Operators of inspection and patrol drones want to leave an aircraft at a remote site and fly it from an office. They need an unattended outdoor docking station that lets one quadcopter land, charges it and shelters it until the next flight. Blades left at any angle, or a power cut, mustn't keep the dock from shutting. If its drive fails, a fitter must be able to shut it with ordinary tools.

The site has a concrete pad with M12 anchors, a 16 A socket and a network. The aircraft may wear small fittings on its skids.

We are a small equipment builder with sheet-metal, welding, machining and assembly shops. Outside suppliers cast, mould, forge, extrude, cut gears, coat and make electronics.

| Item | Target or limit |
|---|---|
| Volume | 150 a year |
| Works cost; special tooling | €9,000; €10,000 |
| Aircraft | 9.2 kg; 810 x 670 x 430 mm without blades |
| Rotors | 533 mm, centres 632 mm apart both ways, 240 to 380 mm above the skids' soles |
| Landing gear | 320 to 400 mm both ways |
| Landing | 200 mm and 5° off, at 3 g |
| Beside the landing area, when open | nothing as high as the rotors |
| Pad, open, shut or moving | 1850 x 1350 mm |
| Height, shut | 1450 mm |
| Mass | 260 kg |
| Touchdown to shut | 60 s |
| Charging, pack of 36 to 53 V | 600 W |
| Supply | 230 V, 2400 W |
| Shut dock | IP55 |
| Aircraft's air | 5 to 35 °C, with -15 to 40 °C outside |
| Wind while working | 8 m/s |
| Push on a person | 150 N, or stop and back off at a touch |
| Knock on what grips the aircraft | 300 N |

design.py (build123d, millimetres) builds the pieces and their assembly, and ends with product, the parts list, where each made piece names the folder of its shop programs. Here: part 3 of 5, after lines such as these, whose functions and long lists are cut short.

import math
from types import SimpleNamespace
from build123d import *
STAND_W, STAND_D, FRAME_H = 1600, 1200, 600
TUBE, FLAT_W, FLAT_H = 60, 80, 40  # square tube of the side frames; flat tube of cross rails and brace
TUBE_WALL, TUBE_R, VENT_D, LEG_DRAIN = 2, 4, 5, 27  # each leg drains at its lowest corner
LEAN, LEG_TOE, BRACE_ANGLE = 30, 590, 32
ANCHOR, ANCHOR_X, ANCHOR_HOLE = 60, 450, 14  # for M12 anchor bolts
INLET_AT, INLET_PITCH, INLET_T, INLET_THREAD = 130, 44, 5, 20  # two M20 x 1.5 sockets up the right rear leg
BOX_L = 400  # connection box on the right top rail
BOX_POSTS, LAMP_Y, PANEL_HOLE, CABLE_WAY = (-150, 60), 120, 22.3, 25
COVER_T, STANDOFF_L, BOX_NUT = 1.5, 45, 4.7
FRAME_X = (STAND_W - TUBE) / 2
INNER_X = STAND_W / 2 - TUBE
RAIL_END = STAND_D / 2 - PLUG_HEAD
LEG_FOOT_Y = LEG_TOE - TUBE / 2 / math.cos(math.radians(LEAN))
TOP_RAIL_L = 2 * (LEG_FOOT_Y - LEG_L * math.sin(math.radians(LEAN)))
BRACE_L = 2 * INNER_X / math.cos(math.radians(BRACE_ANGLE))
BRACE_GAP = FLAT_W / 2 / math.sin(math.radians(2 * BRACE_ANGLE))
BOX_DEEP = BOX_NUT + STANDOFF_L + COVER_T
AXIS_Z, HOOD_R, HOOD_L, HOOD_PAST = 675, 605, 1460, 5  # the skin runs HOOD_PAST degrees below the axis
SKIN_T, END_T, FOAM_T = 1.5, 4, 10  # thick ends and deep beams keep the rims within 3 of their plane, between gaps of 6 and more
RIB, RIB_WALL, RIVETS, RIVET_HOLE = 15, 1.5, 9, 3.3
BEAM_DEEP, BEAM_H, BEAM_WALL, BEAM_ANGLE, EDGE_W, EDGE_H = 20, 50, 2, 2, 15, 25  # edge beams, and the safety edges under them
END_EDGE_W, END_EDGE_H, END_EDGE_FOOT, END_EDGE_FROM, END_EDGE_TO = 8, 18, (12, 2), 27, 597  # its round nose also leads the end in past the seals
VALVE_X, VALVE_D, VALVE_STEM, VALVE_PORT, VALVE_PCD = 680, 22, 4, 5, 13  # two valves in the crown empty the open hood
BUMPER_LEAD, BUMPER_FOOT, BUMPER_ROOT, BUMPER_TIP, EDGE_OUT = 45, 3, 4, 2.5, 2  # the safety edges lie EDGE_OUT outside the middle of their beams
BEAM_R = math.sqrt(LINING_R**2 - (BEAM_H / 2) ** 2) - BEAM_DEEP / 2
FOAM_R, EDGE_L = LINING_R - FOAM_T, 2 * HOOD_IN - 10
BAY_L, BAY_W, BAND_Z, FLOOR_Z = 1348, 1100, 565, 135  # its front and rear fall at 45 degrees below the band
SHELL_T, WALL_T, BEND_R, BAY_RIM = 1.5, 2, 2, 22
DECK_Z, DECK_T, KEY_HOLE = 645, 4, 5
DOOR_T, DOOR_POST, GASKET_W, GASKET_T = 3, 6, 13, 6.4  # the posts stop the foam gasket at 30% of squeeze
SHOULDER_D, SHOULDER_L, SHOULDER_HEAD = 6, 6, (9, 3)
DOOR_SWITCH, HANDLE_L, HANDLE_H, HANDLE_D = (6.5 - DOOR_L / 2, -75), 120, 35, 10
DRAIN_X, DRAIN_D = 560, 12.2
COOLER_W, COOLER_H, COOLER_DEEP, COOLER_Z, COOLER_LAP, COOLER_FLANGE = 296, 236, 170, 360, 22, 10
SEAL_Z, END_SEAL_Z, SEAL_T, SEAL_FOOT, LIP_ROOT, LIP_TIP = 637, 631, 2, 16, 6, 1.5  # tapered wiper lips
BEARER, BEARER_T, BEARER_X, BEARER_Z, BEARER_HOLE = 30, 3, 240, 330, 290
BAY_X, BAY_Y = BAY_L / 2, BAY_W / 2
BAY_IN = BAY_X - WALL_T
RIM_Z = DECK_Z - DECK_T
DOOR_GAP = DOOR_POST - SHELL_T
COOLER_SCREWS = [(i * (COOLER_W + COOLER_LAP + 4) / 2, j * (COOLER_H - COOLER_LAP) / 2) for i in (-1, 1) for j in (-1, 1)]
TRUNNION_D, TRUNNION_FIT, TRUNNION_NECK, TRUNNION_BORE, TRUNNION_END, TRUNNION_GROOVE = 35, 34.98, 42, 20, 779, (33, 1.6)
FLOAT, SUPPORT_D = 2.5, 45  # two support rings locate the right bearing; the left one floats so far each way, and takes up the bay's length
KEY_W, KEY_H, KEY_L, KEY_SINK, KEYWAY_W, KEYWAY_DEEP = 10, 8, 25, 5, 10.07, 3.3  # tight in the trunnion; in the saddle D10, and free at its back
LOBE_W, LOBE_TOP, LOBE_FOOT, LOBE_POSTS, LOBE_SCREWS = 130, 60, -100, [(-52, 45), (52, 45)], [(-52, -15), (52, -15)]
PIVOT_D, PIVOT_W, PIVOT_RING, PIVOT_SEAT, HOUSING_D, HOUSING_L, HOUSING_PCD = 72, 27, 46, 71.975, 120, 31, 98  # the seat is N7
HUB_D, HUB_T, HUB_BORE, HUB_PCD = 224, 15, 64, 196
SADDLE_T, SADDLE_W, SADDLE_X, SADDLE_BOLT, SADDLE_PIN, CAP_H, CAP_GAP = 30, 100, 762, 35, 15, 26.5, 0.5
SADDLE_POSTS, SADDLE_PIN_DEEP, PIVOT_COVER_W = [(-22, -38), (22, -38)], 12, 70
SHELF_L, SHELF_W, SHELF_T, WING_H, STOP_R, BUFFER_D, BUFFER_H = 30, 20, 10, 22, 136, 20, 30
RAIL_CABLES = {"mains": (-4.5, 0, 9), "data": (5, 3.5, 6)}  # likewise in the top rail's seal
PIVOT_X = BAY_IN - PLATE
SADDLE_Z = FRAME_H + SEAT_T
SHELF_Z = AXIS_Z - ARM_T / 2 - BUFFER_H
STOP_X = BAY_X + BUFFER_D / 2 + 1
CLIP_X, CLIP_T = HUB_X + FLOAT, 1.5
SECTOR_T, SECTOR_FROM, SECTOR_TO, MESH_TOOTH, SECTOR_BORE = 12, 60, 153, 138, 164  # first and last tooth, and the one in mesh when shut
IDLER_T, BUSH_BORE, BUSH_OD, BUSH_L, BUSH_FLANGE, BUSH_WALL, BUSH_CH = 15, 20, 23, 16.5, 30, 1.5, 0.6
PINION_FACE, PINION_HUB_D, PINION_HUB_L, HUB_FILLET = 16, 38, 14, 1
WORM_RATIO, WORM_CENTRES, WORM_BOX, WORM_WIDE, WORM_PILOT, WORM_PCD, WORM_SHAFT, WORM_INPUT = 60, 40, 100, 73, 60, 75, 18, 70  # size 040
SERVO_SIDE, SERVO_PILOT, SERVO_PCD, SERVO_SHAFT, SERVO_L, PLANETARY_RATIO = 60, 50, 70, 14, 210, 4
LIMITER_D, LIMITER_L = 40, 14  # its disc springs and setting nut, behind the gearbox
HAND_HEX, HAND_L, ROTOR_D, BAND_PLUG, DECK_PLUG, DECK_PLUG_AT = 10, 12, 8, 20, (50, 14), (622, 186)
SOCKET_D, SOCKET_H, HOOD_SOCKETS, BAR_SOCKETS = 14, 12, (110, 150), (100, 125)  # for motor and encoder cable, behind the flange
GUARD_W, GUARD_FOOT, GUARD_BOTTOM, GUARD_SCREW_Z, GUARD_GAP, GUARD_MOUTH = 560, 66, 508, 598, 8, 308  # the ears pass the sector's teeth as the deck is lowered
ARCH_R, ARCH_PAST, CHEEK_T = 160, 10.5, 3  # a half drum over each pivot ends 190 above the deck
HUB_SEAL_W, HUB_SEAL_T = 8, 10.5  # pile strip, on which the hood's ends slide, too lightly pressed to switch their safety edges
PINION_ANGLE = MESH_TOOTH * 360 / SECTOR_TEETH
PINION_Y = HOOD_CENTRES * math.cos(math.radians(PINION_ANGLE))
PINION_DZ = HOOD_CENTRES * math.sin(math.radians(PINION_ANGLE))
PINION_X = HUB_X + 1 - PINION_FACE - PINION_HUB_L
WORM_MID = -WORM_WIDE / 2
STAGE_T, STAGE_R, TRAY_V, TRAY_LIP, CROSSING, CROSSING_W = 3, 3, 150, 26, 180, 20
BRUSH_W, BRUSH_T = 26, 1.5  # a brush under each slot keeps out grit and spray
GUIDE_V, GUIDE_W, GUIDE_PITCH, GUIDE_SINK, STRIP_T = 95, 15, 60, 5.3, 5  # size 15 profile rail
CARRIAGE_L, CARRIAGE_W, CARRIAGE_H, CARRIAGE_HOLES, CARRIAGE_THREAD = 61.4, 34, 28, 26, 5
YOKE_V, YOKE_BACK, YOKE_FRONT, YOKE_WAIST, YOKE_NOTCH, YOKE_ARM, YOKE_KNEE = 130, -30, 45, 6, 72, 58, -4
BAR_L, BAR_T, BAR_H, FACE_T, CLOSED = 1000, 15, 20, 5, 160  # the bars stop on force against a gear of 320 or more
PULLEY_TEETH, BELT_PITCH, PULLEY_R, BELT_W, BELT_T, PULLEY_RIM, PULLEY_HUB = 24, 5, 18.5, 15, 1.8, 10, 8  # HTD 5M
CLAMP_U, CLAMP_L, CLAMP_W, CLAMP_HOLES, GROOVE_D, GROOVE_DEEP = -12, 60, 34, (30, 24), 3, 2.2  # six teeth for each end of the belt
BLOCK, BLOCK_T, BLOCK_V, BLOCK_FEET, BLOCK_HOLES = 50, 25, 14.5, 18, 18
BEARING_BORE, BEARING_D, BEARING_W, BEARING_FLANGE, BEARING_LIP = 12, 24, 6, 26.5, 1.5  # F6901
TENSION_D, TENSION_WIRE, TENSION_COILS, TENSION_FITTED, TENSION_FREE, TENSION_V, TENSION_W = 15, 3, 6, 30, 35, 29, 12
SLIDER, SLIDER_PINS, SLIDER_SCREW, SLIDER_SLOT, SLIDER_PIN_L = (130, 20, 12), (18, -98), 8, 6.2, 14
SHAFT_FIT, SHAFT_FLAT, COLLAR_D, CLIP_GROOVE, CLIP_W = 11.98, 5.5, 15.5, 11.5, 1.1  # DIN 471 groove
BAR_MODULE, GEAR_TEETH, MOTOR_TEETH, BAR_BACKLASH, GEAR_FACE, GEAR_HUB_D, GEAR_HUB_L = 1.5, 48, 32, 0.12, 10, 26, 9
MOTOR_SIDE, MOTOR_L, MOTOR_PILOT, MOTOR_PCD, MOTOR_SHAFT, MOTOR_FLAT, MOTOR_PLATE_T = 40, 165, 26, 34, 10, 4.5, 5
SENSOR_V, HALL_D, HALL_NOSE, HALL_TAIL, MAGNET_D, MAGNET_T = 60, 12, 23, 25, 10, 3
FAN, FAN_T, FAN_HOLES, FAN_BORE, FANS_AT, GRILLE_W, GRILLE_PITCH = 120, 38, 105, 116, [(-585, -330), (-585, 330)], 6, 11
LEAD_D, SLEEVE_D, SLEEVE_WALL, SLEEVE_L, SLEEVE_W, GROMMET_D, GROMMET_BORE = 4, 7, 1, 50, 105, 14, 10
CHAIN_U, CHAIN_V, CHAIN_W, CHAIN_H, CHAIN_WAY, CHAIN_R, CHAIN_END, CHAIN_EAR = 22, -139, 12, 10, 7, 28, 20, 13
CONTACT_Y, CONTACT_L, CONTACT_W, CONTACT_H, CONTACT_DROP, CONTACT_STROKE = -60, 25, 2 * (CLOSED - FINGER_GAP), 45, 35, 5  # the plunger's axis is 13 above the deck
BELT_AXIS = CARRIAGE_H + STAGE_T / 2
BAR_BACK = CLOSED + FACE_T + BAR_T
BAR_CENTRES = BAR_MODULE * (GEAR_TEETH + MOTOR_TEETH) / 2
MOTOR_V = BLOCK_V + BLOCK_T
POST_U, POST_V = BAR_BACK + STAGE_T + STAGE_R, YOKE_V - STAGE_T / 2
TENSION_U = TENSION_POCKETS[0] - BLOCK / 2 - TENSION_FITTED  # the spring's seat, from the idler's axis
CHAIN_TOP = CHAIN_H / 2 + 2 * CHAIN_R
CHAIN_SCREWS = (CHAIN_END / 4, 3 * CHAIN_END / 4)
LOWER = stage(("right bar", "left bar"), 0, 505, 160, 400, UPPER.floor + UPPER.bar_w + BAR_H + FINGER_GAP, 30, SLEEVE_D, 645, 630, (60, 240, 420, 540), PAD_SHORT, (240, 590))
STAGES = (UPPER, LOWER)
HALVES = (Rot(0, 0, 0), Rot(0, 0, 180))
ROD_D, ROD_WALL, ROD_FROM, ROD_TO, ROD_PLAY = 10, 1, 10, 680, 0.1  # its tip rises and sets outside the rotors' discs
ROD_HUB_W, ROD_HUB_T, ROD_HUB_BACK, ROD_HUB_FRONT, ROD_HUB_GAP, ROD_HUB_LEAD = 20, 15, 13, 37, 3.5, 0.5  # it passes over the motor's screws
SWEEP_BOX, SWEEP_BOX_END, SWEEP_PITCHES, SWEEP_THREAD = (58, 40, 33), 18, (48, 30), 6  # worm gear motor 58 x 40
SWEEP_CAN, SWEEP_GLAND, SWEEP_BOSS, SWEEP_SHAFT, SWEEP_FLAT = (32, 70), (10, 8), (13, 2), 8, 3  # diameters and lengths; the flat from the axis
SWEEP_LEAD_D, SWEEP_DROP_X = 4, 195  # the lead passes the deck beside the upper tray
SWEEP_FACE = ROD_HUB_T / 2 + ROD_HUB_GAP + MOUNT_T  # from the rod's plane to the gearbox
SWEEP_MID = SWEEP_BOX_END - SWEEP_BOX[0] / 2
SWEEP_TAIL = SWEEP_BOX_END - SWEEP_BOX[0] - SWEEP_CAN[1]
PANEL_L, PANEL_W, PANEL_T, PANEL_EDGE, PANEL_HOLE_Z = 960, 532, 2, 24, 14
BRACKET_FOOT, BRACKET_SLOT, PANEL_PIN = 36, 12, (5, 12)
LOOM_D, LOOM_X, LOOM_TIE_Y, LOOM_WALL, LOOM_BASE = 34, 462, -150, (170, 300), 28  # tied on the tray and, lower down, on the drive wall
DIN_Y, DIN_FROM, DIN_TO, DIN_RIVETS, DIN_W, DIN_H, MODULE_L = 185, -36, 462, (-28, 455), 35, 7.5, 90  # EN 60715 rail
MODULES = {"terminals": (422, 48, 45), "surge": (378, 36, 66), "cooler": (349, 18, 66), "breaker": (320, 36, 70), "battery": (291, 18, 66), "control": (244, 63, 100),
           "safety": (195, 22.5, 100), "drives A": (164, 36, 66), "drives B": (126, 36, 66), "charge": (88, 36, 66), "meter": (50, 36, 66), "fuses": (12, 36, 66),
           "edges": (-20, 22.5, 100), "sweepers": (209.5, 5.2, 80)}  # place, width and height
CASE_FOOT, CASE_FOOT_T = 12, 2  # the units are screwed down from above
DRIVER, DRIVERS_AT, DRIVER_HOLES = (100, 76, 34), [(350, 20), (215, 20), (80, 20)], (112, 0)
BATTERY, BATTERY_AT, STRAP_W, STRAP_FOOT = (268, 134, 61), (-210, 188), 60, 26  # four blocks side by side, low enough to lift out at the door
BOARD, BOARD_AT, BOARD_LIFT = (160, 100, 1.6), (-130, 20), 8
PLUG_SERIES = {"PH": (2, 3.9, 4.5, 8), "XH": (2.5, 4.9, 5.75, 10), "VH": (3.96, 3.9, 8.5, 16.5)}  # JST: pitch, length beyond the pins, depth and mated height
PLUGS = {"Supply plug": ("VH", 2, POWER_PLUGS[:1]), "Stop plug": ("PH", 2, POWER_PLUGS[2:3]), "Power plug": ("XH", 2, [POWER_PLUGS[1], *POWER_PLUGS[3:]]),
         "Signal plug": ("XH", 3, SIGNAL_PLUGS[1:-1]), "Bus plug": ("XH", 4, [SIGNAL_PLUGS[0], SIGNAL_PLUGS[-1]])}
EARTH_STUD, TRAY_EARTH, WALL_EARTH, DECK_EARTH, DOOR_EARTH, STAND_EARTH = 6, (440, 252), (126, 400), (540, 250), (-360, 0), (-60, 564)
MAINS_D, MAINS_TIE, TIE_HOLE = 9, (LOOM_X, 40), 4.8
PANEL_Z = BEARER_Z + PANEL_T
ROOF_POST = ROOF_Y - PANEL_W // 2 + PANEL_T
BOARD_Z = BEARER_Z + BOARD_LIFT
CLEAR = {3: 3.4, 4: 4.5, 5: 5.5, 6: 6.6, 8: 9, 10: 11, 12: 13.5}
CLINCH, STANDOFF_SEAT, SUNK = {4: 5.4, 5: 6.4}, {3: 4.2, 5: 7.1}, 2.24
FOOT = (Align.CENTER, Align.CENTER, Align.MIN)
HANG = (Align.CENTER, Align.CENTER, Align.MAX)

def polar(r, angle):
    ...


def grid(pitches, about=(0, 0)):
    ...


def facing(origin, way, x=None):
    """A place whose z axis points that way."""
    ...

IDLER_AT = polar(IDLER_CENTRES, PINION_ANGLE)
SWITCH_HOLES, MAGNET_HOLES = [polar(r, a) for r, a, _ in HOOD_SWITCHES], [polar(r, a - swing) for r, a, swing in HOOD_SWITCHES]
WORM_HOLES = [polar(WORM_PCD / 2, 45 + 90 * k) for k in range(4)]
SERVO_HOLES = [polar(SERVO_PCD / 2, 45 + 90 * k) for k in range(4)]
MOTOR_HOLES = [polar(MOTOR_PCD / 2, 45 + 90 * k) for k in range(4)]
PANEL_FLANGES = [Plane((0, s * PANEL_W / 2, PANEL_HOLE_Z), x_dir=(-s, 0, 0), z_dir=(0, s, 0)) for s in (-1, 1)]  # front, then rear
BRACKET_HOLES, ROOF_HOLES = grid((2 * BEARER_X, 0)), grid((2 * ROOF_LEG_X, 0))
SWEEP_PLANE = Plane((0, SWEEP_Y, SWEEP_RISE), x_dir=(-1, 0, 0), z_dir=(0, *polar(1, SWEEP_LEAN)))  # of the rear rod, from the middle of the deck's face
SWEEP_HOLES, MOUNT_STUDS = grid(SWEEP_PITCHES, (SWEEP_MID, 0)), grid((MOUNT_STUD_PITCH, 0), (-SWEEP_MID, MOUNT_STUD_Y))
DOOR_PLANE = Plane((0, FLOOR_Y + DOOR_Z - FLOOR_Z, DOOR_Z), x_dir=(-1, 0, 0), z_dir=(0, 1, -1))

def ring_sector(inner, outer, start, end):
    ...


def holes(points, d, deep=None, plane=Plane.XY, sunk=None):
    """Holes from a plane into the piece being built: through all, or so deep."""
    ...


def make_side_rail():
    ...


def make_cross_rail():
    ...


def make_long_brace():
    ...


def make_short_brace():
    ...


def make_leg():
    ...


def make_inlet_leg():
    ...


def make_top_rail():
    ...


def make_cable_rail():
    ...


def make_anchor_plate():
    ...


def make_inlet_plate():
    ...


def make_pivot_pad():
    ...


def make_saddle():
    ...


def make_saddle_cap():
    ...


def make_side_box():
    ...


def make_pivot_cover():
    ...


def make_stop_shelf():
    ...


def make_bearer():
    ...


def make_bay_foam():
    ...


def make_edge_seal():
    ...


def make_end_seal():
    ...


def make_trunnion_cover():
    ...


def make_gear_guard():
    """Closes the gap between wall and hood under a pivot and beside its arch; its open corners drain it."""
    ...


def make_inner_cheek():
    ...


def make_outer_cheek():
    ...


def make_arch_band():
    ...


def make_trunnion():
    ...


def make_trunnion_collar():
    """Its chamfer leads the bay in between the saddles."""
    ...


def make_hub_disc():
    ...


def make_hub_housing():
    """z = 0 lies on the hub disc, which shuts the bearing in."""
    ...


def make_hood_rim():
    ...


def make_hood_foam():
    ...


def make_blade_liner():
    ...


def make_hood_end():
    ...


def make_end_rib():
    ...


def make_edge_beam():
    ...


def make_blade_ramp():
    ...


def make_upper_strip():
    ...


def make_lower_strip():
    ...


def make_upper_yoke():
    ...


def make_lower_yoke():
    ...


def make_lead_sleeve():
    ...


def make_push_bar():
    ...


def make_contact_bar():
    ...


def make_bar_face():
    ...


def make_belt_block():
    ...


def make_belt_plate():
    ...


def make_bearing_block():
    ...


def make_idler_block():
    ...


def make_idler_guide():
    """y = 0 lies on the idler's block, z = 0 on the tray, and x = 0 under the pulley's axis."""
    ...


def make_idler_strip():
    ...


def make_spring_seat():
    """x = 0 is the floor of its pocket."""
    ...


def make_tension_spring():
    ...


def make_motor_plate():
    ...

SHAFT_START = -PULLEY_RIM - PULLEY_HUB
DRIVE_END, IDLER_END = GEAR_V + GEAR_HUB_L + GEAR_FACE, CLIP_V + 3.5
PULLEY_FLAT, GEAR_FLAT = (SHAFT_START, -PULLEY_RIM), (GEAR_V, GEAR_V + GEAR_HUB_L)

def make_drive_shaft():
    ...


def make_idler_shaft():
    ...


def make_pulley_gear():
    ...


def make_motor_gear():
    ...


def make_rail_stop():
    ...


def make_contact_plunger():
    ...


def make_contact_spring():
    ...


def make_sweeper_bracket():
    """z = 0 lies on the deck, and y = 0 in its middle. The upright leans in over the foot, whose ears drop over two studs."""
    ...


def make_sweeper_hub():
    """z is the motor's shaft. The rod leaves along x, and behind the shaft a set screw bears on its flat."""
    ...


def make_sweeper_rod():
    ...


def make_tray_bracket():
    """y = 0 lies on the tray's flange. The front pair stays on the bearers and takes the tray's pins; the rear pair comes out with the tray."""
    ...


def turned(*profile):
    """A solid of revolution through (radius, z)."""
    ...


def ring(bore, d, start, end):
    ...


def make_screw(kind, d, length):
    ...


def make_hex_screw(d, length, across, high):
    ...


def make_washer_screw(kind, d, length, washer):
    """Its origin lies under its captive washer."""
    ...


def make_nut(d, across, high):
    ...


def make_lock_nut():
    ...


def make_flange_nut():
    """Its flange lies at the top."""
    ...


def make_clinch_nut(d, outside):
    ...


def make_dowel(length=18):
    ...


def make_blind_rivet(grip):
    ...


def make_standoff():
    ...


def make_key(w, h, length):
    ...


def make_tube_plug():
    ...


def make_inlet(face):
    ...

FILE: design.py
def make_stop_button():
    return turned((0, -13), (11, -13), (11, 0), (14.75, 0), (14.75, 11), (9, 11), (9, 20), (20, 24), (20, 33), (14, 38), (0, 39))


def make_stop_contacts():
    with BuildPart() as block:
        add(ring(22, 29, -COVER_T - 13, -COVER_T))
        with Locations((0, 0, -COVER_T - 13)):
            Box(38, 24, 32, align=HANG)
    return block.part


def make_warning_lamp():
    return turned((0, -36), (9, -36), (9, -14), (11, -14), (11, 0), (14.5, 0), (14.5, 9), (11, 13), (0, 14))


def make_drain():
    with BuildPart() as drain:
        add(turned((2, -10), (6, -10), (6, 0), (8.5, 0), (8.5, 6), (5, 12), (2, 12)))
        add(holes([(0, -SHELL_T - 1.25)], 2.5, plane=Plane.YZ), mode=Mode.SUBTRACT)  # lets the water in at the floor
    return drain.part


def make_drain_nut():
    with BuildPart() as nut:
        add(make_nut(12, 18, 7))
        Box(30, 3, 2.5, align=FOOT, mode=Mode.SUBTRACT)
    return nut.part


def make_hood_valve():
    """Its skirt covers four ports from outside: rain shuts it, and water in the upturned hood lifts it."""
    r = VALVE_STEM / 2
    return turned((0, -SKIN_T - 3), (r - 0.8, -SKIN_T - 3), (r + 0.6, -SKIN_T), (r, -SKIN_T), (r, 0), (VALVE_D / 2, 0), (VALVE_D / 2, 0.5), (0, 2))


def make_safety_edge():
    with BuildPart() as edge:
        Box(EDGE_L, EDGE_W, EDGE_H, align=HANG)
        fillet(edge.edges().filter_by(Axis.X).group_by(Axis.Z)[0], EDGE_W / 2 - 0.5)
    return edge.part


def make_end_edge():
    """y = 0 is the edge of the hood's end, and z = 0 its outer face: the carrier lies on both, and the rubber is flush with the inner face."""
    with BuildPart() as edge:
        with BuildSketch(Plane.YZ) as section:
            with Locations((0, -END_T)):
                Rectangle(END_EDGE_H, END_EDGE_W, align=(Align.MAX, Align.MIN))
            fillet(section.vertices().group_by(Axis.X)[0], END_EDGE_W / 2 - 0.5)
            Rectangle(*END_EDGE_FOOT, align=(Align.MIN, Align.MIN))
        extrude(amount=(END_EDGE_TO - END_EDGE_FROM) / 2, both=True)
    return edge.part


def make_hub_seal():
    """A pile strip, laid across the guard and round the hub."""
    with BuildPart() as seal:
        with BuildSketch():
            Circle(HUB_D / 2 + HUB_SEAL_W)
            with Locations((0, END_SEAL_Z - AXIS_Z)):
                Rectangle(GUARD_W + 2 * COVER_T, HUB_SEAL_W, align=(Align.CENTER, Align.MAX))
                Rectangle(GUARD_W, HUB_D, align=(Align.CENTER, Align.MIN), mode=Mode.SUBTRACT)
            Circle(HUB_D / 2, mode=Mode.SUBTRACT)
        extrude(amount=HUB_SEAL_T)
    return seal.part


def make_slot_brush(s):
    """Two rows of bristles that meet under the slot"""
    with BuildPart() as brush:
        Box(s.travel + 5, BRUSH_W, BRUSH_T, align=(Align.MIN, Align.CENTER, Align.MAX))
    return brush.part


def make_grommet(d, bore, t, barb=0.9):
    r = d / 2
    return turned((bore / 2, 2), (r + 1.5, 2), (r + 1.5, 0), (r, 0), (r, -t), (r + barb, -t), (r - 0.5, -t - 3), (bore / 2, -t - 3))


def make_deck_grommet():
    """Its membrane grips a sweeper's lead, and keeps the rain out of the bay."""
    with BuildPart() as seal:
        add(make_grommet(GROMMET_D, GROMMET_BORE, DECK_T, barb=0.6))
        with Locations((0, 0, 1)):
            Cylinder(GROMMET_D / 2, 1, align=FOOT)
        add(holes([(0, 0)], SWEEP_LEAD_D), mode=Mode.SUBTRACT)
    return seal.part


def make_rail_seal():
    """Its membrane grips each cable."""
    with BuildPart() as seal:
        add(make_grommet(CABLE_WAY, CABLE_WAY - 4, TUBE_WALL))
        with Locations((0, 0, -TUBE_WALL / 2)):
            Cylinder(CABLE_WAY / 2 - 1, 1)
        for y, z, d in RAIL_CABLES.values():
            add(holes([(y, z)], d), mode=Mode.SUBTRACT)
    return seal.part


def make_deck_plug():
    with BuildPart() as plug:
        for grow, z, high in ((4, 0, 1.5), (0, -DECK_T, DECK_T), (1.2, -DECK_T - 1.5, 1.5)):
            with BuildSketch(Plane.XY.offset(z)):
                SlotOverall(DECK_PLUG[0] + grow, DECK_PLUG[1] + grow)
            extrude(amount=high)
    return plug.part


def make_idler_bush():
    lead = BUSH_CH * math.tan(math.radians(20))
    with BuildPart() as bush:
        with Locations((0, 0, BUSH_WALL - BUSH_L)):
            Cylinder(BUSH_OD / 2, BUSH_L, align=FOOT)
        chamfer(bush.edges().filter_by(GeomType.CIRCLE).sort_by(Axis.Z)[0], BUSH_CH, lead, reference=bush.faces().filter_by(GeomType.CYLINDER)[0])
        Cylinder(BUSH_FLANGE / 2, BUSH_WALL, align=FOOT)
        Cylinder(BUSH_BORE / 2, 3 * BUSH_L, mode=Mode.SUBTRACT)
        fillet(bush.edges().filter_by(GeomType.CIRCLE).group_by(Axis.Z)[-1].sort_by(SortBy.RADIUS)[0], 0.9 * BUSH_WALL)  # the bend
        with Locations((0, -BUSH_FLANGE / 2, 0)):
            Box(0.1 + 0.008 * BUSH_OD, BUSH_FLANGE, 3 * BUSH_L, mode=Mode.SUBTRACT)  # the joint
    return bush.part


def make_door_stud():
    neck, head, top = SHOULDER_D / 2, SHOULDER_HEAD[0] / 2, SHOULDER_L + SHOULDER_HEAD[1]
    with BuildPart() as stud:
        add(turned((0, -DOOR_POST), (2, -DOOR_POST), (2.5, 0.5 - DOOR_POST), (2.5, 0), (neck, 0), (neck, SHOULDER_L), (head, SHOULDER_L), (head, top - 1), (head - 1, top), (0, top)))
        with BuildSketch(Plane.XY.offset(top)):
            RegularPolygon(1.5, 6, major_radius=False)
        extrude(amount=-2.5, mode=Mode.SUBTRACT)
    return stud.part


def make_door_handle():
    with BuildPart() as handle:
        with BuildLine(Plane.XZ):
            FilletPolyline((-HANDLE_L / 2, 0), (-HANDLE_L / 2, HANDLE_H), (HANDLE_L / 2, HANDLE_H), (HANDLE_L / 2, 0), radius=1.2 * HANDLE_D)
        with BuildSketch():
            with Locations((-HANDLE_L / 2, 0)):
                Circle(HANDLE_D / 2)
        sweep()
        with Locations(*grid((HANDLE_L, 0))):
            Cylinder(2.5, 10, align=FOOT, mode=Mode.SUBTRACT)
    return handle.part


def make_drag_chain():
    """It lies as with the bars shut, from its bend at x = 0 to its fixed end."""
    length = LOWER.travel / 2 + CHAIN_END
    with BuildPart() as chain:
        for wide, high, mode in ((CHAIN_W, CHAIN_H, Mode.ADD), (CHAIN_WAY, CHAIN_WAY, Mode.SUBTRACT)):
            with BuildSketch(Plane.XZ):
                with Locations((0, CHAIN_H / 2 + CHAIN_R)):
                    add(ring_sector(CHAIN_R - high / 2, CHAIN_R + high / 2, 90, 270))
                with Locations((length / 2, CHAIN_H / 2)):
                    Rectangle(length, high)
            extrude(amount=wide / 2, both=True, mode=mode)
        with Locations((length, CHAIN_W / 2, 0)):
            Box(CHAIN_END, CHAIN_EAR, CHAIN_WAY, align=(Align.MAX, Align.MIN, Align.MIN))
        add(holes([(LOWER.travel / 2 + u, CHAIN_EAR) for u in CHAIN_SCREWS], 4, CHAIN_WAY, Plane.XY.offset(CHAIN_WAY)), mode=Mode.SUBTRACT)
    return chain.part


def make_chain_end():
    """The chain's moving end, whose ear lies on the yoke's post."""
    post = -YOKE_V - CHAIN_V
    with BuildPart() as end:
        with Locations((0, 0, CHAIN_TOP)):
            Box(CHAIN_END, CHAIN_W, CHAIN_H, align=(Align.MIN, Align.CENTER, Align.CENTER))
            with Locations((0, post, 0)):
                Box(CHAIN_END, CHAIN_WAY, CHAIN_EAR + 5, align=(Align.MIN, Align.MAX, Align.MIN))
            Box(CHAIN_END, CHAIN_WAY, CHAIN_WAY, align=(Align.MIN, Align.CENTER, Align.CENTER), mode=Mode.SUBTRACT)
        add(holes([(u, CHAIN_TOP + CHAIN_EAR) for u in CHAIN_SCREWS], 4, plane=Plane.XZ), mode=Mode.SUBTRACT)
    return end.part


def make_stud(length):
    return turned((0, 0), (EARTH_STUD / 2, 0), (EARTH_STUD / 2, length - 0.6), (EARTH_STUD / 2 - 0.6, length), (0, length))


def make_tray_pin():
    r, length = PANEL_PIN[0] / 2, PANEL_PIN[1]
    return turned((0, -0.6), (r + 1, -0.6), (r + 1, 0), (r, 0), (r, length - 3), (r - 1.5, length), (0, length))


def make_cable_tie(d, t):
    """Drawn shut round a cable along x; its barb snaps through a sheet of thickness t."""
    r = TIE_HOLE / 2
    with BuildPart() as tie:
        add(turned((0, -t - 2.5), (r - 1, -t - 2.5), (r + 0.5, -t), (r, -t), (r, 0), (r + 1, 0), (r + 1, 0.8), (0, 0.8)))
        with Locations(facing((0, 0, d / 2 + 1), (1, 0, 0))):
            add(ring(d, d + 1.8, -1.8, 1.8))
    return tie.part


def make_loom_tie():
    """Drawn shut round the loom, which runs along x."""
    with BuildPart() as tie:
        Box(LOOM_BASE, LOOM_BASE, 1, align=FOOT)
        with Locations(facing((0, 0, LOOM_D / 2 + 1.05), (1, 0, 0))):
            add(ring(LOOM_D, LOOM_D + 2, -3.8, 3.8))
    return tie.part


def make_bore_plug(cables=()):
    r = TRUNNION_BORE / 2
    with BuildPart() as plug:
        add(turned((0, -14), (r - 0.5, -14), (r + 0.5, -13), (r + 0.5, 0), (r + 2.5, 0), (r + 2.5, 1.5), (0, 1.5)))
        for y, z, d in cables:
            add(holes([(y, z)], d), mode=Mode.SUBTRACT)
    return plug.part


def make_worm_housing():
    """z = 0 is its mounting face, z the output's axis; the worm lies along x, above it."""
    inlet = Plane((WORM_INPUT, WORM_CENTRES, WORM_MID), x_dir=(0, 1, 0), z_dir=(1, 0, 0))
    with BuildPart() as housing:
        with BuildSketch():
            with Locations((0, 11)):
                RectangleRounded(WORM_BOX, WORM_BOX + 22, 10)
        extrude(amount=-WORM_WIDE)
        Cylinder(WORM_PILOT / 2, 3, align=FOOT)
        with BuildSketch(inlet):
            Circle(SERVO_PILOT / 2 + 2)
        extrude(amount=-WORM_INPUT)
        with BuildSketch(inlet):
            RectangleRounded(SERVO_SIDE, SERVO_SIDE, 4)
        extrude(amount=-12)
        with Locations((0, 0, WORM_MID)):
            Cylinder(33, 26, mode=Mode.SUBTRACT)  # oil room of the wheel
        add(holes([(0, 0)], 30.1, WORM_WIDE + 3, Plane.XY.offset(3)), mode=Mode.SUBTRACT)
        add(holes([(0, 0)], 20.1, WORM_INPUT + 42, inlet), mode=Mode.SUBTRACT)
        add(holes([(0, 0)], HAND_HEX + 2.1, WORM_INPUT + WORM_BOX, inlet), mode=Mode.SUBTRACT)
        add(holes([(0, 0)], SERVO_PILOT, 3.5, inlet), mode=Mode.SUBTRACT)
        add(holes(WORM_HOLES, 6, 10), mode=Mode.SUBTRACT)
        add(holes(SERVO_HOLES, 5, 11, inlet), mode=Mode.SUBTRACT)
    return housing.part


def make_worm_wheel():
    """The wheel with its torque limiter, output shaft and key."""
    seat, end, back = PINION_X - PIVOT_X, PINION_X - PIVOT_X + PINION_HUB_L + PINION_FACE, -WORM_WIDE - 1
    with BuildPart() as wheel:
        add(turned((0, back - LIMITER_L), (12, back - LIMITER_L), (12, back - 12), (LIMITER_D / 2 - 2, back - 12), (LIMITER_D / 2 - 2, back - 4), (LIMITER_D / 2, back - 4),
                   (LIMITER_D / 2, back), (15, back), (15, WORM_MID - 12.9), (WORM_CENTRES - 10.3, WORM_MID - 12.9), (WORM_CENTRES - 10.3, WORM_MID + 12.9), (15, WORM_MID + 12.9),
                   (15, 3), (11, 3), (11, seat), (WORM_SHAFT / 2 - 0.01, seat), (WORM_SHAFT / 2 - 0.01, end - 0.5), (WORM_SHAFT / 2 - 0.5, end), (0, end)))
        with Locations((0, 0, seat + 1)):
            Box(WORM_SHAFT / 2 + 2.5, 5.98, end - seat - 2, align=(Align.MIN, Align.CENTER, Align.MIN))
    return wheel.part


def hand_hex(z):
    with BuildPart(mode=Mode.PRIVATE) as part:
        with BuildSketch(Plane.XY.offset(z)):
            RegularPolygon(HAND_HEX / 2, 6, major_radius=False)
        extrude(amount=-HAND_L)
    return part.part


def make_worm():
    """z = 0 is the input flange; its hollow end takes the servo's keyed shaft, and its other end a spanner."""
    stub, out = HAND_HEX / 2 + 1, -WORM_INPUT - WORM_BOX / 2 - 1
    with BuildPart() as worm:
        add(turned((0, out), (stub, out), (stub, -WORM_INPUT - 41.9), (10, -WORM_INPUT - 41.9), (10, -4), (SERVO_SHAFT / 2, -4), (SERVO_SHAFT / 2, -34), (0, -34)))
        add(hand_hex(out))
        Box(SERVO_SHAFT / 2 + 2.1, 5, 34, align=(Align.MIN, Align.CENTER, Align.MAX), mode=Mode.SUBTRACT)
    return worm.part


def servo_case(side, length, pilot, gearbox, shaft, sockets):
    """Flange on z = 0, and behind it planetary gearbox, motor and encoder cap; its keyed sockets point along x."""
    with BuildPart(mode=Mode.PRIVATE) as case:
        Cylinder(pilot / 2, 2.5, align=FOOT)
        Cylinder(side / 2, gearbox, align=HANG)
        with BuildSketch(Plane.XY.offset(-gearbox)):
            Rectangle(side, side)
            with Locations(*grid((side, side))):
                RectangleRounded(0.36 * side, 0.36 * side, 0.08 * side, mode=Mode.SUBTRACT)
        extrude(amount=gearbox + 22 - length)
        with Locations((0, 0, 22 - length)):
            Cylinder(side / 2 - 2, 22, align=HANG)
        with Locations(*[facing((side / 2, 0, -z), (1, 0, 0)) for z in sockets]):
            Cylinder(SOCKET_D / 2, SOCKET_H, align=FOOT)
        add(holes([(0, 0)], shaft + 0.1, 22.5, Plane.XY.offset(2.5)), mode=Mode.SUBTRACT)
        add(holes([(0, 0)], shaft + 6.1, 6.2, Plane.XY.offset(-13.9)), mode=Mode.SUBTRACT)
    return case.part


def servo_shaft(d, length):
    return turned((0, -20), (d / 2 + 3, -20), (d / 2 + 3, -14), (d / 2 - 0.01, -14), (d / 2 - 0.01, length - 0.5), (d / 2 - 0.5, length), (0, length))


def make_hood_servo():
    with BuildPart() as case:
        add(servo_case(SERVO_SIDE, SERVO_L, SERVO_PILOT - 0.04, 62, SERVO_SHAFT, HOOD_SOCKETS))
        with BuildSketch():
            RectangleRounded(SERVO_SIDE, SERVO_SIDE, 4)
            Circle(SERVO_SHAFT, mode=Mode.SUBTRACT)
        extrude(amount=-8)
        add(holes(SERVO_HOLES, CLEAR[5], 8), mode=Mode.SUBTRACT)
        add(holes([(0, 0)], ROTOR_D + 0.1, SERVO_L), mode=Mode.SUBTRACT)
        add(holes([(0, 0)], ROTOR_D + 6.1, 6.1, Plane.XY.offset(-20.1)), mode=Mode.SUBTRACT)
    return case.part


def make_hood_servo_rotor():
    """The motor's own shaft, from the sun gear to the hexagon on its tail."""
    r = ROTOR_D / 2
    with BuildPart() as rotor:
        add(turned((0, -SERVO_L - 0.5), (r, -SERVO_L - 0.5), (r, -26.1), (r + 3, -26.1), (r + 3, -20.2), (0, -20.2)))
        add(hand_hex(-SERVO_L - 0.5))
    return rotor.part


def make_hood_servo_shaft():
    with BuildPart() as shaft:
        add(servo_shaft(SERVO_SHAFT, 32))
        with Locations((0, 0, 6)):
            Box(SERVO_SHAFT / 2 + 2, 4.98, 24, align=(Align.MIN, Align.CENTER, Align.MIN))
    return shaft.part


def make_bar_servo():
    with BuildPart() as case:
        add(servo_case(MOTOR_SIDE, MOTOR_L, MOTOR_PILOT, 42, MOTOR_SHAFT, BAR_SOCKETS))
        add(holes(MOTOR_HOLES, 4, 8), mode=Mode.SUBTRACT)
    return case.part


def make_bar_servo_shaft():
    with BuildPart() as shaft:
        add(servo_shaft(MOTOR_SHAFT, DRIVE_END - MOTOR_V))
        with Locations((MOTOR_FLAT, 0, 5)):
            Box(2, MOTOR_SHAFT, 30, align=(Align.MIN, Align.CENTER, Align.MIN), mode=Mode.SUBTRACT)
    return shaft.part


def make_sweeper_motor():
    """Its gearbox's face lies on z = 0; motor, driver and lead follow along -x."""
    (length, wide, high), (can_d, can_l), (gland_d, gland_l) = SWEEP_BOX, SWEEP_CAN, SWEEP_GLAND
    with BuildPart() as case:
        with BuildSketch():
            with Locations((SWEEP_MID, 0)):
                RectangleRounded(length, wide, 3)
        extrude(amount=-high)
        Cylinder(SWEEP_BOSS[0] / 2, SWEEP_BOSS[1], align=FOOT)
        with Locations(facing((SWEEP_TAIL, 0, -high / 2), (1, 0, 0))):
            Cylinder(can_d / 2, can_l, align=FOOT)
            Cylinder(gland_d / 2, gland_l, align=HANG)
        add(holes([(0, 0)], SWEEP_SHAFT + 0.1, 20 + SWEEP_BOSS[1], Plane.XY.offset(SWEEP_BOSS[1])), mode=Mode.SUBTRACT)
        add(holes([(0, 0)], SWEEP_SHAFT + 6.1, 6.2, Plane.XY.offset(-13.9)), mode=Mode.SUBTRACT)
        add(holes(SWEEP_HOLES, 4, SWEEP_THREAD), mode=Mode.SUBTRACT)
    return case.part


def make_sweeper_motor_shaft():
    with BuildPart() as shaft:
        add(servo_shaft(SWEEP_SHAFT, SWEEP_FACE + ROD_HUB_T / 2))
        with Locations((-SWEEP_FLAT, 0, SWEEP_FACE - ROD_HUB_T / 2)):
            Box(SWEEP_SHAFT, SWEEP_SHAFT, ROD_HUB_T, align=(Align.MAX, Align.CENTER, Align.MIN), mode=Mode.SUBTRACT)
    return shaft.part


def make_rod_plug():
    r, ribs = ROD_D / 2, ROD_D / 2 - ROD_WALL + 0.03  # its ribs
    with BuildPart() as plug:
        add(turned((0, -10), (ribs - 1, -10), (ribs, -9), (ribs, 0), (r, 0), (r, 4), (0, 4)))
        fillet(plug.edges().sort_by(Axis.Z)[-1], 3)
    return plug.part


def guide_section(play):
    w, waist, h = GUIDE_W / 2 + play, 5.5 + play, GUIDE_W + play
    side = [(w, -play), (w, 6.7), (waist, 8.7), (waist, 10.2), (w, 12), (w, h)]
    return side + [(-y, z) for y, z in side[::-1]]


def make_guide(s):
    with BuildPart() as rail:
        with BuildSketch(Plane.YZ):
            Polygon(*guide_section(0), align=None)
        extrude(amount=s.guide, both=True)
        with Locations((0, 0, GUIDE_W)):
            with GridLocations(GUIDE_PITCH, 0, 2 * (s.guide // GUIDE_PITCH) + 1, 1):
                CounterBoreHole(CLEAR[4] / 2, 3.75, GUIDE_SINK)
    return rail.part


def make_carriage():
    with BuildPart() as carriage:
        with Locations((0, 0, 4.3)):
            Box(39.4, CARRIAGE_W, CARRIAGE_H - 4.3, align=FOOT)
            Box(CARRIAGE_L, CARRIAGE_W - 1, CARRIAGE_H - 5.5, align=FOOT)
        with BuildSketch(Plane.YZ):
            Polygon(*guide_section(0.05), align=None)
        extrude(amount=CARRIAGE_L, both=True, mode=Mode.SUBTRACT)
        add(holes(grid((CARRIAGE_HOLES, CARRIAGE_HOLES)), 4, CARRIAGE_THREAD, Plane.XY.offset(CARRIAGE_H)), mode=Mode.SUBTRACT)
    return carriage.part


def make_belt(s):
    """An open belt whose ends meet in the upper clamp."""
    with BuildPart() as belt:
        with BuildSketch(Plane.XZ):
            SlotCenterToCenter(2 * s.pulley, 2 * (PULLEY_R + BELT_T))
            SlotCenterToCenter(2 * s.pulley, 2 * PULLEY_R, mode=Mode.SUBTRACT)
        extrude(amount=BELT_W / 2, both=True)
    return belt.part


def make_pulley():
    with BuildPart() as pulley:
        with BuildSketch():
            Circle(PULLEY_R)
            with PolarLocations(PULLEY_R - 0.6, PULLEY_TEETH):
                Circle(GROOVE_D / 2, mode=Mode.SUBTRACT)
        extrude(amount=PULLEY_RIM - 1.5, both=True)
        with Locations((0, 0, PULLEY_RIM - 0.75), (0, 0, 0.75 - PULLEY_RIM)):
            Cylinder(21, 1.5)
        with Locations((0, 0, SHAFT_START)):
            Cylinder(13.5, PULLEY_HUB, align=FOOT)
        add(holes([(0, 0)], BEARING_BORE), mode=Mode.SUBTRACT)
        add(holes([(0, sum(PULLEY_FLAT) / 2)], 5, 13.5, Plane.YZ.offset(13.5)), mode=Mode.SUBTRACT)
    return pulley.part


def make_flanged_outer():
    top = BEARING_W - BEARING_LIP
    return turned((8.05, -BEARING_LIP), (BEARING_FLANGE / 2, -BEARING_LIP), (BEARING_FLANGE / 2, 0), (BEARING_D / 2, 0), (BEARING_D / 2, top), (8.05, top))


def make_circlip(groove, outside, t):
    with BuildPart() as clip:
        with BuildSketch():
            add(ring_sector(groove / 2, outside / 2, 20, 340))
        extrude(amount=t)
    return clip.part


def make_proximity_switch(nose):
    with BuildPart() as switch:
        with Locations((0, 0, -HALL_TAIL)):
            Cylinder(HALL_D / 2, HALL_TAIL + nose, align=FOOT)
        with BuildSketch():
            RegularPolygon(8.5, 6, major_radius=False)
        extrude(amount=4)
    return switch.part


def make_puck(d, high, thread=0):
    with BuildPart() as puck:
        Cylinder(d / 2, high, align=FOOT)
        if thread:
            Cylinder(thread / 2, 2 * thread, align=FOOT, mode=Mode.SUBTRACT)
    return puck.part


def make_ring_terminal():
    with BuildPart() as lug:
        add(ring(6.4, 12, 0, 1))
        with Locations((5, 0, 0)):
            Box(8, 6, 1, align=(Align.MIN, Align.CENTER, Align.MIN))
        with Locations(facing((10, 0, 3.2), (1, 0, 0))):
            Cylinder(3, 8, align=FOOT)
    return lug.part


def make_fan():
    with BuildPart() as fan:
        with BuildSketch():
            RectangleRounded(FAN, FAN, 5)
            Circle(FAN_BORE / 2, mode=Mode.SUBTRACT)
            Circle(25)
            with PolarLocations(0, 4, 45):
                Rectangle(FAN_BORE / 2 + 1, 3, align=(Align.MIN, Align.CENTER))
        extrude(amount=FAN_T)
        with PolarLocations(40, 7):
            with Locations(Pos(0, 0, FAN_T / 2) * Rot(40, 0, 0)):
                Box(32, 24, 1)  # blades
        add(holes(grid((FAN_HOLES, FAN_HOLES)), 3.8), mode=Mode.SUBTRACT)
    return fan.part


def make_cooler():
    with BuildPart() as cooler:
        with BuildSketch():
            RectangleRounded(COOLER_W + 2 * COOLER_LAP, COOLER_H + 2 * COOLER_LAP, 12)
        extrude(amount=COOLER_FLANGE)
        with BuildSketch():
            RectangleRounded(COOLER_W, COOLER_H, 6)
        extrude(amount=-COOLER_DEEP)
        with Locations((0, 0, COOLER_FLANGE), (0, 0, -COOLER_DEEP)):  # louvres of the outer and the inner air
            with GridLocations(COOLER_W / 2 - 6, 22, 2, 10):
                Box(COOLER_W / 2 - 24, 12, 16, mode=Mode.SUBTRACT)
        add(holes(COOLER_SCREWS, CLEAR[5]), mode=Mode.SUBTRACT)
    return cooler.part


def make_case(size, pitches):
    """A finned case with a foot at each end."""
    with BuildPart() as case:
        Box(*size, align=FOOT)
        with Locations((0, 0, size[2])):
            with GridLocations(0, 12, 1, size[1] // 12 - 1):
                Box(size[0] - 30, 7, 12, mode=Mode.SUBTRACT)
        Box(size[0] + 2 * CASE_FOOT, size[1], CASE_FOOT_T, align=FOOT)
        add(holes(grid(pitches), CLEAR[4]), mode=Mode.SUBTRACT)
    return case.part


def make_battery():
    with BuildPart() as battery:
        Box(*BATTERY, align=FOOT)
        chamfer(battery.faces().sort_by(Axis.Z)[-1].edges(), 1.5)
        with Locations(*[(x, y, BATTERY[2]) for x, y in grid((BATTERY[0] - 30, 0), (0, BATTERY[1] / 2 - 12))]):
            Box(6, 8, 6, align=FOOT)
    return battery.part


def make_din_rail():
    half = [(12.5, 1), (12.5, DIN_H), (DIN_W / 2, DIN_H), (DIN_W / 2, DIN_H - 1), (13.5, DIN_H - 1), (13.5, 0)]
    with BuildPart() as rail:
        with BuildSketch(Plane.YZ.offset(DIN_FROM)):
            Polygon(*half, *[(-y, z) for y, z in half[::-1]], align=None)
        extrude(amount=DIN_TO - DIN_FROM, dir=(1, 0, 0))
        add(holes([(x, 0) for x in DIN_RIVETS], RIVET_HOLE), mode=Mode.SUBTRACT)
    return rail.part

def make_module(name):
    """A device that snaps on the rail, with its terminals at both ends."""
    _, wide, high = MODULES[name]
    lip = DIN_W / 2 + 0.1
    half = [(lip, DIN_H), (lip, DIN_H - 1.1), (lip - 0.7, DIN_H - 1.1), (lip, 3), (MODULE_L / 2, 3), (MODULE_L / 2, 0.7 * high), (22.5, 0.7 * high), (22.5, high)]
    with BuildPart() as module:
        with BuildSketch(Plane.YZ):
            Polygon(*half, *[(-y, z) for y, z in half[::-1]], align=None)
        extrude(amount=wide / 2, both=True)
        add(holes(grid((wide / 2, MODULE_L - 22)), 6, 5, Plane.XY.offset(0.7 * high)), mode=Mode.SUBTRACT)
    return module.part


def make_board_plug(series, ways):
    pitch, ends, deep, high = PLUG_SERIES[series]
    with BuildPart() as plug:
        Box(pitch * (ways - 1) + ends, deep, high, align=FOOT)
    return plug.part


# ---- Places

RIGHT, LEFT = (facing((0, 0, AXIS_Z), (s, 0, 0), (0, s, 0)) for s in (1, -1))  # on the hood's axis: z points outward, y up
SIDES = (RIGHT, LEFT)
FLIP, UPRIGHT = Rot(180, 0, 0), Rot(0, 90, 0)  # z turned to point back, or along x
LEGS = [half * Location(Plane((x, -LEG_FOOT_Y, TUBE), x_dir=(0, *polar(1, 90 - LEAN)), z_dir=(-1, 0, 0))) for half in HALVES for x in (FRAME_X, -FRAME_X)]  # the last is the right rear one
TOP_RAILS = [Location(Plane((x, -TOP_RAIL_L / 2, FRAME_H - TUBE / 2), x_dir=(0, 1, 0), z_dir=(-1, 0, 0))) for x in (FRAME_X, -FRAME_X)]
INLET = LEGS[3] * Plane.XZ.offset(TUBE / 2).location * Pos(INLET_AT, 0)
BOX = RIGHT * Pos(0, FRAME_H - TUBE / 2 - AXIS_Z, STAND_W / 2 + BOX_DEEP)
STOP_BUTTON = facing((STAND_W / 2 + 22, BOX_L / 2, FRAME_H - TUBE / 2), (0, 1, 0), (0, 0, 1))
LAMP = Pos(STAND_W / 2 + 22, LAMP_Y, FRAME_H)
WALLS = [side * Pos(0, -AXIS_Z, BAY_X) for side in SIDES]
WORM_BOX_AT = RIGHT * Pos(PINION_Y, PINION_DZ, PIVOT_X)
WORM_AT = WORM_BOX_AT * facing((WORM_INPUT, WORM_CENTRES, WORM_MID), (1, 0, 0))
PINION_AT = RIGHT * Pos(PINION_Y, PINION_DZ, PINION_X) * Rot(0, 0, PINION_ANGLE)
AXLE_AT = RIGHT * Pos(*IDLER_AT, BAY_IN)
SERVO_AT = WORM_AT * FLIP * Rot(0, 0, 90)  # its sockets point into the bay
COOLER = WALLS[1] * Pos(0, COOLER_Z)
SHELVES = [Pos(STOP_X, s * STOP_R, SHELF_Z) for s in (1, -1)]  # shut, then open
BEAMS = [half * Pos(0, 0, AXIS_Z) * Rot(-BEAM_ANGLE, 0, 0) * Pos(0, BEAM_R, 0) for half in HALVES]
ENDS = [(s, s.place * half) for s in STAGES for half in HALVES]  # rear, front, right, left; the first of each stage carries its drive
YOKES = [end * Pos(s.home, 0, 0) for s, end in ENDS]
CLAMPS = [place * Pos(CLAMP_U - CLAMP_HOLES[0] / 2, 0, BELT_AXIS) * Rot(180 * (k % 2), 0, 0) for k, place in enumerate(YOKES)]  # on the upper run, then the lower
AXLES = [end * facing((s.pulley, 0, BELT_AXIS), (0, 1, 0), (-1, 0, 0)) for s, end in ENDS]  # z along the shaft, y up
SHAFTS = [axle * Rot(0, 0, 90) for axle in AXLES]  # x up, toward the set screws
BEARINGS = [axle * seat for axle in AXLES for seat in (Pos(0, 0, BLOCK_V), Pos(0, 0, MOTOR_V) * FLIP)]
MOTORS = [axle * Pos(0, -BAR_CENTRES, MOTOR_V) for axle in AXLES[::2]]
PINIONS = [motor * Rot(0, 0, -90 + 180 / MOTOR_TEETH) for motor in MOTORS]
BARS = [end * Pos(BAR_BACK, 0, s.bar_w + BAR_H / 2) for s, end in ENDS]
FACES = [bar * facing((-BAR_T - FACE_T, 0, 0), (-1, 0, 0)) for bar in BARS]
CONTACTS = [bar * facing((-BAR_T - FACE_T, s * CONTACT_Y, -BAR_H / 2 - CONTACT_DROP), (-1, 0, 0), (0, -1, 0)) for bar, s in zip(BARS[2:], (1, -1))]  # z toward the aircraft, y up
CHAINS = [place * Pos(CHAIN_U, CHAIN_V, 0) for place in YOKES[2:]]
TENSIONERS = [end * Pos(s.pulley + TENSION_U, TENSION_V, 0) for s, end in ENDS[1::2]]
SLIDERS = [end * Pos(s.pulley, MOTOR_V, 0) for s, end in ENDS[1::2]]
FEET = [[end * Pos(s.pulley + u, BLOCK_V + BLOCK_T / 2, 0) for u in (-BLOCK_FEET, BLOCK_FEET)] for s, end in ENDS]
BRUSHES = [end * Pos(s.brush, v, s.high) for s, end in ENDS for v in (-POST_V, POST_V)]
MOUNTS = [half * Pos(0, 0, DECK_Z) for half in HALVES]  # of the rear sweeper, then the front one
SWEEPERS = [mount * SWEEP_PLANE.location for mount in MOUNTS]  # z along the shaft and outward, x along the rod
SWEEP_MOTORS = [place * Pos(0, 0, -SWEEP_FACE) for place in SWEEPERS]
STAGE_SENSORS = [s.place * Pos(u, SENSOR_V, 0) for s in STAGES for u in s.sensors]
HOOD_SENSORS = [RIGHT * Pos(*p, BAY_X) for p in SWITCH_HOLES]
DRAINS = [Pos(x, 0, FLOOR_Z) * FLIP for x in (-DRAIN_X, DRAIN_X)]
POSTS = [*[side * Pos(*p, PIVOT_X - CHEEK_T) * FLIP for side in SIDES for p in LOBE_POSTS], *[RIGHT * Pos(*p, SADDLE_X + SADDLE_T / 2) for p in SADDLE_POSTS],
         *[BOX * Pos(y, 0, -STANDOFF_L - COVER_T) for y in BOX_POSTS]]
DOOR = DOOR_PLANE.location
BOARD_PLACE = Pos(*BOARD_AT, BOARD_Z)
FLANGES = [Pos(0, 0, BEARER_Z) * flange.location for flange in PANEL_FLANGES]  # z points outward
BRACKETS = [half * Pos(x, PANEL_W / 2, BEARER_Z) for half in HALVES[::-1] for x, _ in BRACKET_HOLES]  # front pair, then rear
LOOM_TIES = [facing((LOOM_X, LOOM_TIE_Y, PANEL_Z), (0, 0, 1), (0, 1, 0)), facing((BAY_IN, *LOOM_WALL), (-1, 0, 0))]
EDGES = [beam * Pos(0, EDGE_OUT, -BEAM_H / 2 - foot) for beam, foot in zip(BEAMS, (BUMPER_FOOT, 0))]
EARTHS = [facing((*TRAY_EARTH, PANEL_Z), (0, 0, 1), (-1, 0, 0)), facing((BAY_IN, *WALL_EARTH), (-1, 0, 0), (0, 0, -1)), facing((*DECK_EARTH, RIM_Z), (0, 0, -1), (-1, 0, 0)),
          DOOR * facing((*DOOR_EARTH, DOOR_GAP), (0, 0, -1), (0, -1, 0)), facing((STAND_W / 2, *STAND_EARTH), (1, 0, 0))]  # z along the stud, x along the lead

if __name__ == "__main__":
    side_rail, cross_rail, short_brace, leg, anchor, pad, plug = make_side_rail(), make_cross_rail(), make_short_brace(), make_leg(), make_anchor_plate(), make_pivot_pad(), make_tube_plug()
    saddle, cap, trunnion, hub, shelf, bearer = make_saddle(), make_saddle_cap(), make_trunnion(), make_hub_disc(), make_stop_shelf(), make_bearer()
    housing, outer_ring, inner_ring = make_hub_housing(), ring(PIVOT_RING + 0.1, PIVOT_D, -PIVOT_W, 0), ring(TRUNNION_D, PIVOT_RING, -PIVOT_W, 0)
    inner_cheek, outer_cheek, arch_band, hub_clip = make_inner_cheek(), make_outer_cheek(), make_arch_band(), make_circlip(TRUNNION_GROOVE[0], TRUNNION_NECK, CLIP_T)
    edge_seal, end_seal, hub_seal, trunnion_cover, bay_foam = make_edge_seal(), make_end_seal(), make_hub_seal(), make_trunnion_cover(), make_bay_foam()
    drain, drain_nut, grommet, valve = make_drain(), make_drain_nut(), make_grommet(GROMMET_D, GROMMET_BORE, STAGE_T), make_hood_valve()
    guard, collar, support_ring, buffer = make_gear_guard(), make_trunnion_collar(), ring(TRUNNION_D + 0.1, SUPPORT_D, 0, FLOAT), make_puck(BUFFER_D, BUFFER_H, 6)
    end_edge, ramp, liner, door_stud, sector_magnet = make_end_edge(), make_blade_ramp(), make_blade_liner(), make_door_stud(), make_puck(MAGNET_D, SECTOR_T)
    idler_block, idler_strip, spring_seat, tension_spring = make_idler_block(), make_idler_strip(), make_spring_seat(), make_tension_spring()
    idler_guide, guide_pin, flange_nut, loom_tie = make_idler_guide(), make_dowel(SLIDER_PIN_L), make_flange_nut(), make_loom_tie()
    bracket, tray_pin, roof_post, gearbox_screw = make_tray_bracket(), make_tray_pin(), ring(5, STANDOFF_SEAT[5], 0, ROOF_POST), make_hex_screw(6, 20, 10, 4)
    chain, chain_end, sleeve, brushes = make_drag_chain(), make_chain_end(), make_lead_sleeve(), [make_slot_brush(s) for s in STAGES]
    hood_end, rim, end_rib, beam, foam, safety_edge = make_hood_end(), make_hood_rim(), make_end_rib(), make_edge_beam(), make_hood_foam(), make_safety_edge()
    guides, strips, yokes = [make_guide(s) for s in STAGES], [make_upper_strip(), make_lower_strip()], [make_upper_yoke(), make_lower_yoke()]
    carriage, rail_stop, belt_block, belt_plate, pulley = make_carriage(), make_rail_stop(), make_belt_block(), make_belt_plate(), make_pulley()
    block, motor_plate, drive_shaft, idler_shaft, circlip = make_bearing_block(), make_motor_plate(), make_drive_shaft(), make_idler_shaft(), make_circlip(CLIP_GROOVE, COLLAR_D, 1)
    flanged_outer, flanged_inner = make_flanged_outer(), ring(BEARING_BORE, 16, -BEARING_LIP, BEARING_W - BEARING_LIP)
    pulley_gear, motor_gear, bar_servo, bar_servo_shaft = make_pulley_gear(), make_motor_gear(), make_bar_servo(), make_bar_servo_shaft()
    push_bar, contact_bar, bar_face = make_push_bar(), make_contact_bar(), make_bar_face()
    plunger, spring, lug = make_contact_plunger(), make_contact_spring(), make_ring_terminal()
    sweeper_bracket, sweeper_hub, sweeper_rod, rod_plug = make_sweeper_bracket(), make_sweeper_hub(), make_sweeper_rod(), make_rod_plug()
    sweeper_motor, sweeper_shaft, deck_grommet = make_sweeper_motor(), make_sweeper_motor_shaft(), make_deck_grommet()
    hall, magnet, fan, driver, standoff = make_proximity_switch(HALL_NOSE), make_puck(MAGNET_D, MAGNET_T), make_fan(), make_case(DRIVER, DRIVER_HOLES), make_standoff()
    clinch, deck_nut = make_clinch_nut(5, 8.7), make_clinch_nut(4, 7.9)
    dowel, key, thin_nut, lock_nut, box_nut, stud = make_dowel(), make_key(KEY_W, KEY_H, KEY_L), make_nut(12, 18, 6), make_lock_nut(), make_nut(5, 8, BOX_NUT), make_stud(15)
    hood_rivet, rail_rivet = make_blind_rivet(END_T + RIB_WALL), make_blind_rivet(1 + PANEL_T)
    board_post, door_post = ring(3, STANDOFF_SEAT[3], 0, BOARD_LIFT), ring(5, STANDOFF_SEAT[5], 0, DOOR_POST)
    board_plug = {name: make_board_plug(series, ways) for name, (series, ways, _) in PLUGS.items()}
    # Screws are set with medium thread-locker, which also seals those that pass through the bay and the hubs
    SCREWS = {
        "Saddle bolt": ("ISO4762", 10, 100), "Trunnion screw": ("ISO7380", 8, 16), "Arm screw": ("ISO10642", 8, 30), "Seat screw": ("ISO7380", 5, 12),
        "Chain screw": ("ISO7380", 4, 8), "Cheek screw": ("ISO7380", 5, 12), "Guide screw": ("ISO4762", 5, 30), "Servo screw": ("ISO4762", 5, 16),
        "Pinion grub": ("ISO4026", 6, 8), "Shelf screw": ("ISO4762", 6, 20), "Cover screw": ("ISO7380", 5, 10), "Deck screw": ("ISO10642", 4, 10),
        "Rail screw": ("ISO4762", 4, 20), "Stop screw": ("ISO7380", 4, 30), "Block screw": ("ISO7380", 4, 10), "Clamp screw": ("ISO7380", 4, 12),
        "Plate screw": ("ISO7380", 5, 16), "Motor screw": ("ISO4762", 4, 12), "Set screw": ("ISO4026", 5, 6), "Bar screw": ("ISO4762", 5, 16),
        "Face screw": ("ISO10642", 4, 16), "Fan screw": ("TAPPING", 4.8, 16), "Tray screw": ("ISO7380", 5, 8), "Case screw": ("ISO7380", 4, 8), "Board screw": ("ISO7380", 3, 6),
        "Sweeper screw, thread lock": ("ISO7380", 4, 8), "Sweeper grub": ("ISO4026", 5, 10)}
    SEALING_SCREWS = {"Door screw": ("ISO7380", 5, 10, 1), "Guard screw": ("ISO7380", 5, 8, 1), "Cooler screw": ("ISO7380", 5, 16, 1), "Handle screw": ("ISO7380", 5, 12, 1)}
    WASHER_SCREWS = {"Carriage screw": ("ISO4762", 4, 8, 0.8), "Contact screw": ("ISO4762", 4, 45, 0.8), "Foot screw": ("ISO7380", 6, 16, 1.6),
                     "Idler screw": ("ISO4762", 6, 60, 1.6), **SEALING_SCREWS}
    WAFER_SCREWS = {"Housing screw": ("WAFER", 8, 45), "Sector screw": ("WAFER", 8, 25), "Hood screw": ("WAFER", 8, 16)}
    screw = {**{name: make_screw(*size) for name, size in {**SCREWS, **WAFER_SCREWS}.items()}, **{name: make_washer_screw(*size) for name, size in WASHER_SCREWS.items()}}

    assembly = Compound(children=[
        *[Pos(x, -RAIL_END, TUBE / 2) * Rot(0, 0, 90) * side_rail for x in (FRAME_X, -FRAME_X)],  # Side rail
        *[Pos(-INNER_X, s * (RAIL_END - FLAT_W / 2), FLAT_H / 2) * cross_rail for s in (-1, 1)],  # Cross rail
        Rot(0, 0, BRACE_ANGLE) * Pos(-BRACE_L / 2, 0, FLAT_H / 2) * make_long_brace(),  # Long brace-1
        *[half * Rot(0, 0, -BRACE_ANGLE) * Pos(BRACE_GAP, 0, FLAT_H / 2) * short_brace for half in HALVES],  # Short brace
        *[place * leg for place in LEGS[:3]],  # Leg
        LEGS[3] * make_inlet_leg(),  # Inlet leg-1
        TOP_RAILS[0] * make_cable_rail(),  # Cable rail-1
        TOP_RAILS[1] * make_top_rail(),  # Top rail-1
        *[half * Pos(x, FLAT_W + ANCHOR / 2 - RAIL_END, 0) * anchor for half in HALVES for x in (-ANCHOR_X, ANCHOR_X)],  # Anchor plate
        *[half * Pos(SADDLE_X, 0, FRAME_H) * Rot(0, 0, 90) * pad for half in HALVES],  # Pivot pad
        INLET * make_inlet_plate(),  # Inlet plate-1
        *[BOX * Pos(y, 0, -BOX_DEEP) * box_nut for y in BOX_POSTS],  # Box nut
        EARTHS[4] * make_stud(10),  # Weld stud-1
        BOX * Pos(0, 0, -BOX_DEEP) * make_rail_seal(),  # Rail grommet-1
        *[facing((x, s * RAIL_END, TUBE / 2), (0, s, 0)) * plug for s in (-1, 1) for x in (FRAME_X, -FRAME_X)],  # Tube plug
        INLET * Pos(-INLET_PITCH / 2, 0, INLET_T) * make_inlet("mains"),  # Mains inlet-1
        INLET * Pos(INLET_PITCH / 2, 0, INLET_T) * make_inlet("data"),  # Data inlet-1
        *[half * Pos(SADDLE_X, y, SADDLE_Z - 9) * dowel for half in HALVES for y in (-SADDLE_PIN, SADDLE_PIN)],  # Saddle dowel
        *[side * Pos(0, 0, SADDLE_X) * saddle for side in SIDES],  # Saddle
        *[half * Pos(SADDLE_X, 0, AXIS_Z - TRUNNION_D / 2 + KEY_SINK - KEY_H) * key for half in HALVES],  # Trunnion key
        *[side * Pos(0, 0, SADDLE_X) * cap for side in SIDES],  # Saddle cap
        *[half * Pos(SADDLE_X, y, AXIS_Z + CAP_H) * screw["Saddle bolt"] for half in HALVES for y in (-SADDLE_BOLT, SADDLE_BOLT)],  # Saddle bolt
        BOX * make_side_box(),  # Side box-1
        STOP_BUTTON * make_stop_button(),  # Stop button-1
        STOP_BUTTON * make_stop_contacts(),  # Stop contacts-1
        LAMP * make_warning_lamp(),  # Warning lamp-1
        LAMP * Pos(0, 0, -COVER_T) * ring(22, 29, -6, 0),  # Lamp nut-1
        RIGHT * Pos(0, 0, SADDLE_X + SADDLE_T / 2 + STANDOFF_L + COVER_T) * make_pivot_cover(),  # Pivot cover-1
        *[side * Pos(0, 0, PIVOT_X - CHEEK_T - STANDOFF_L - COVER_T) * Rot(0, 180, 0) * trunnion_cover for side in SIDES],  # Trunnion cover
        *[place * standoff for place in POSTS],  # Cover post
        *[place * Pos(0, 0, STANDOFF_L + COVER_T) * screw["Cover screw"] for place in POSTS],  # Cover screw
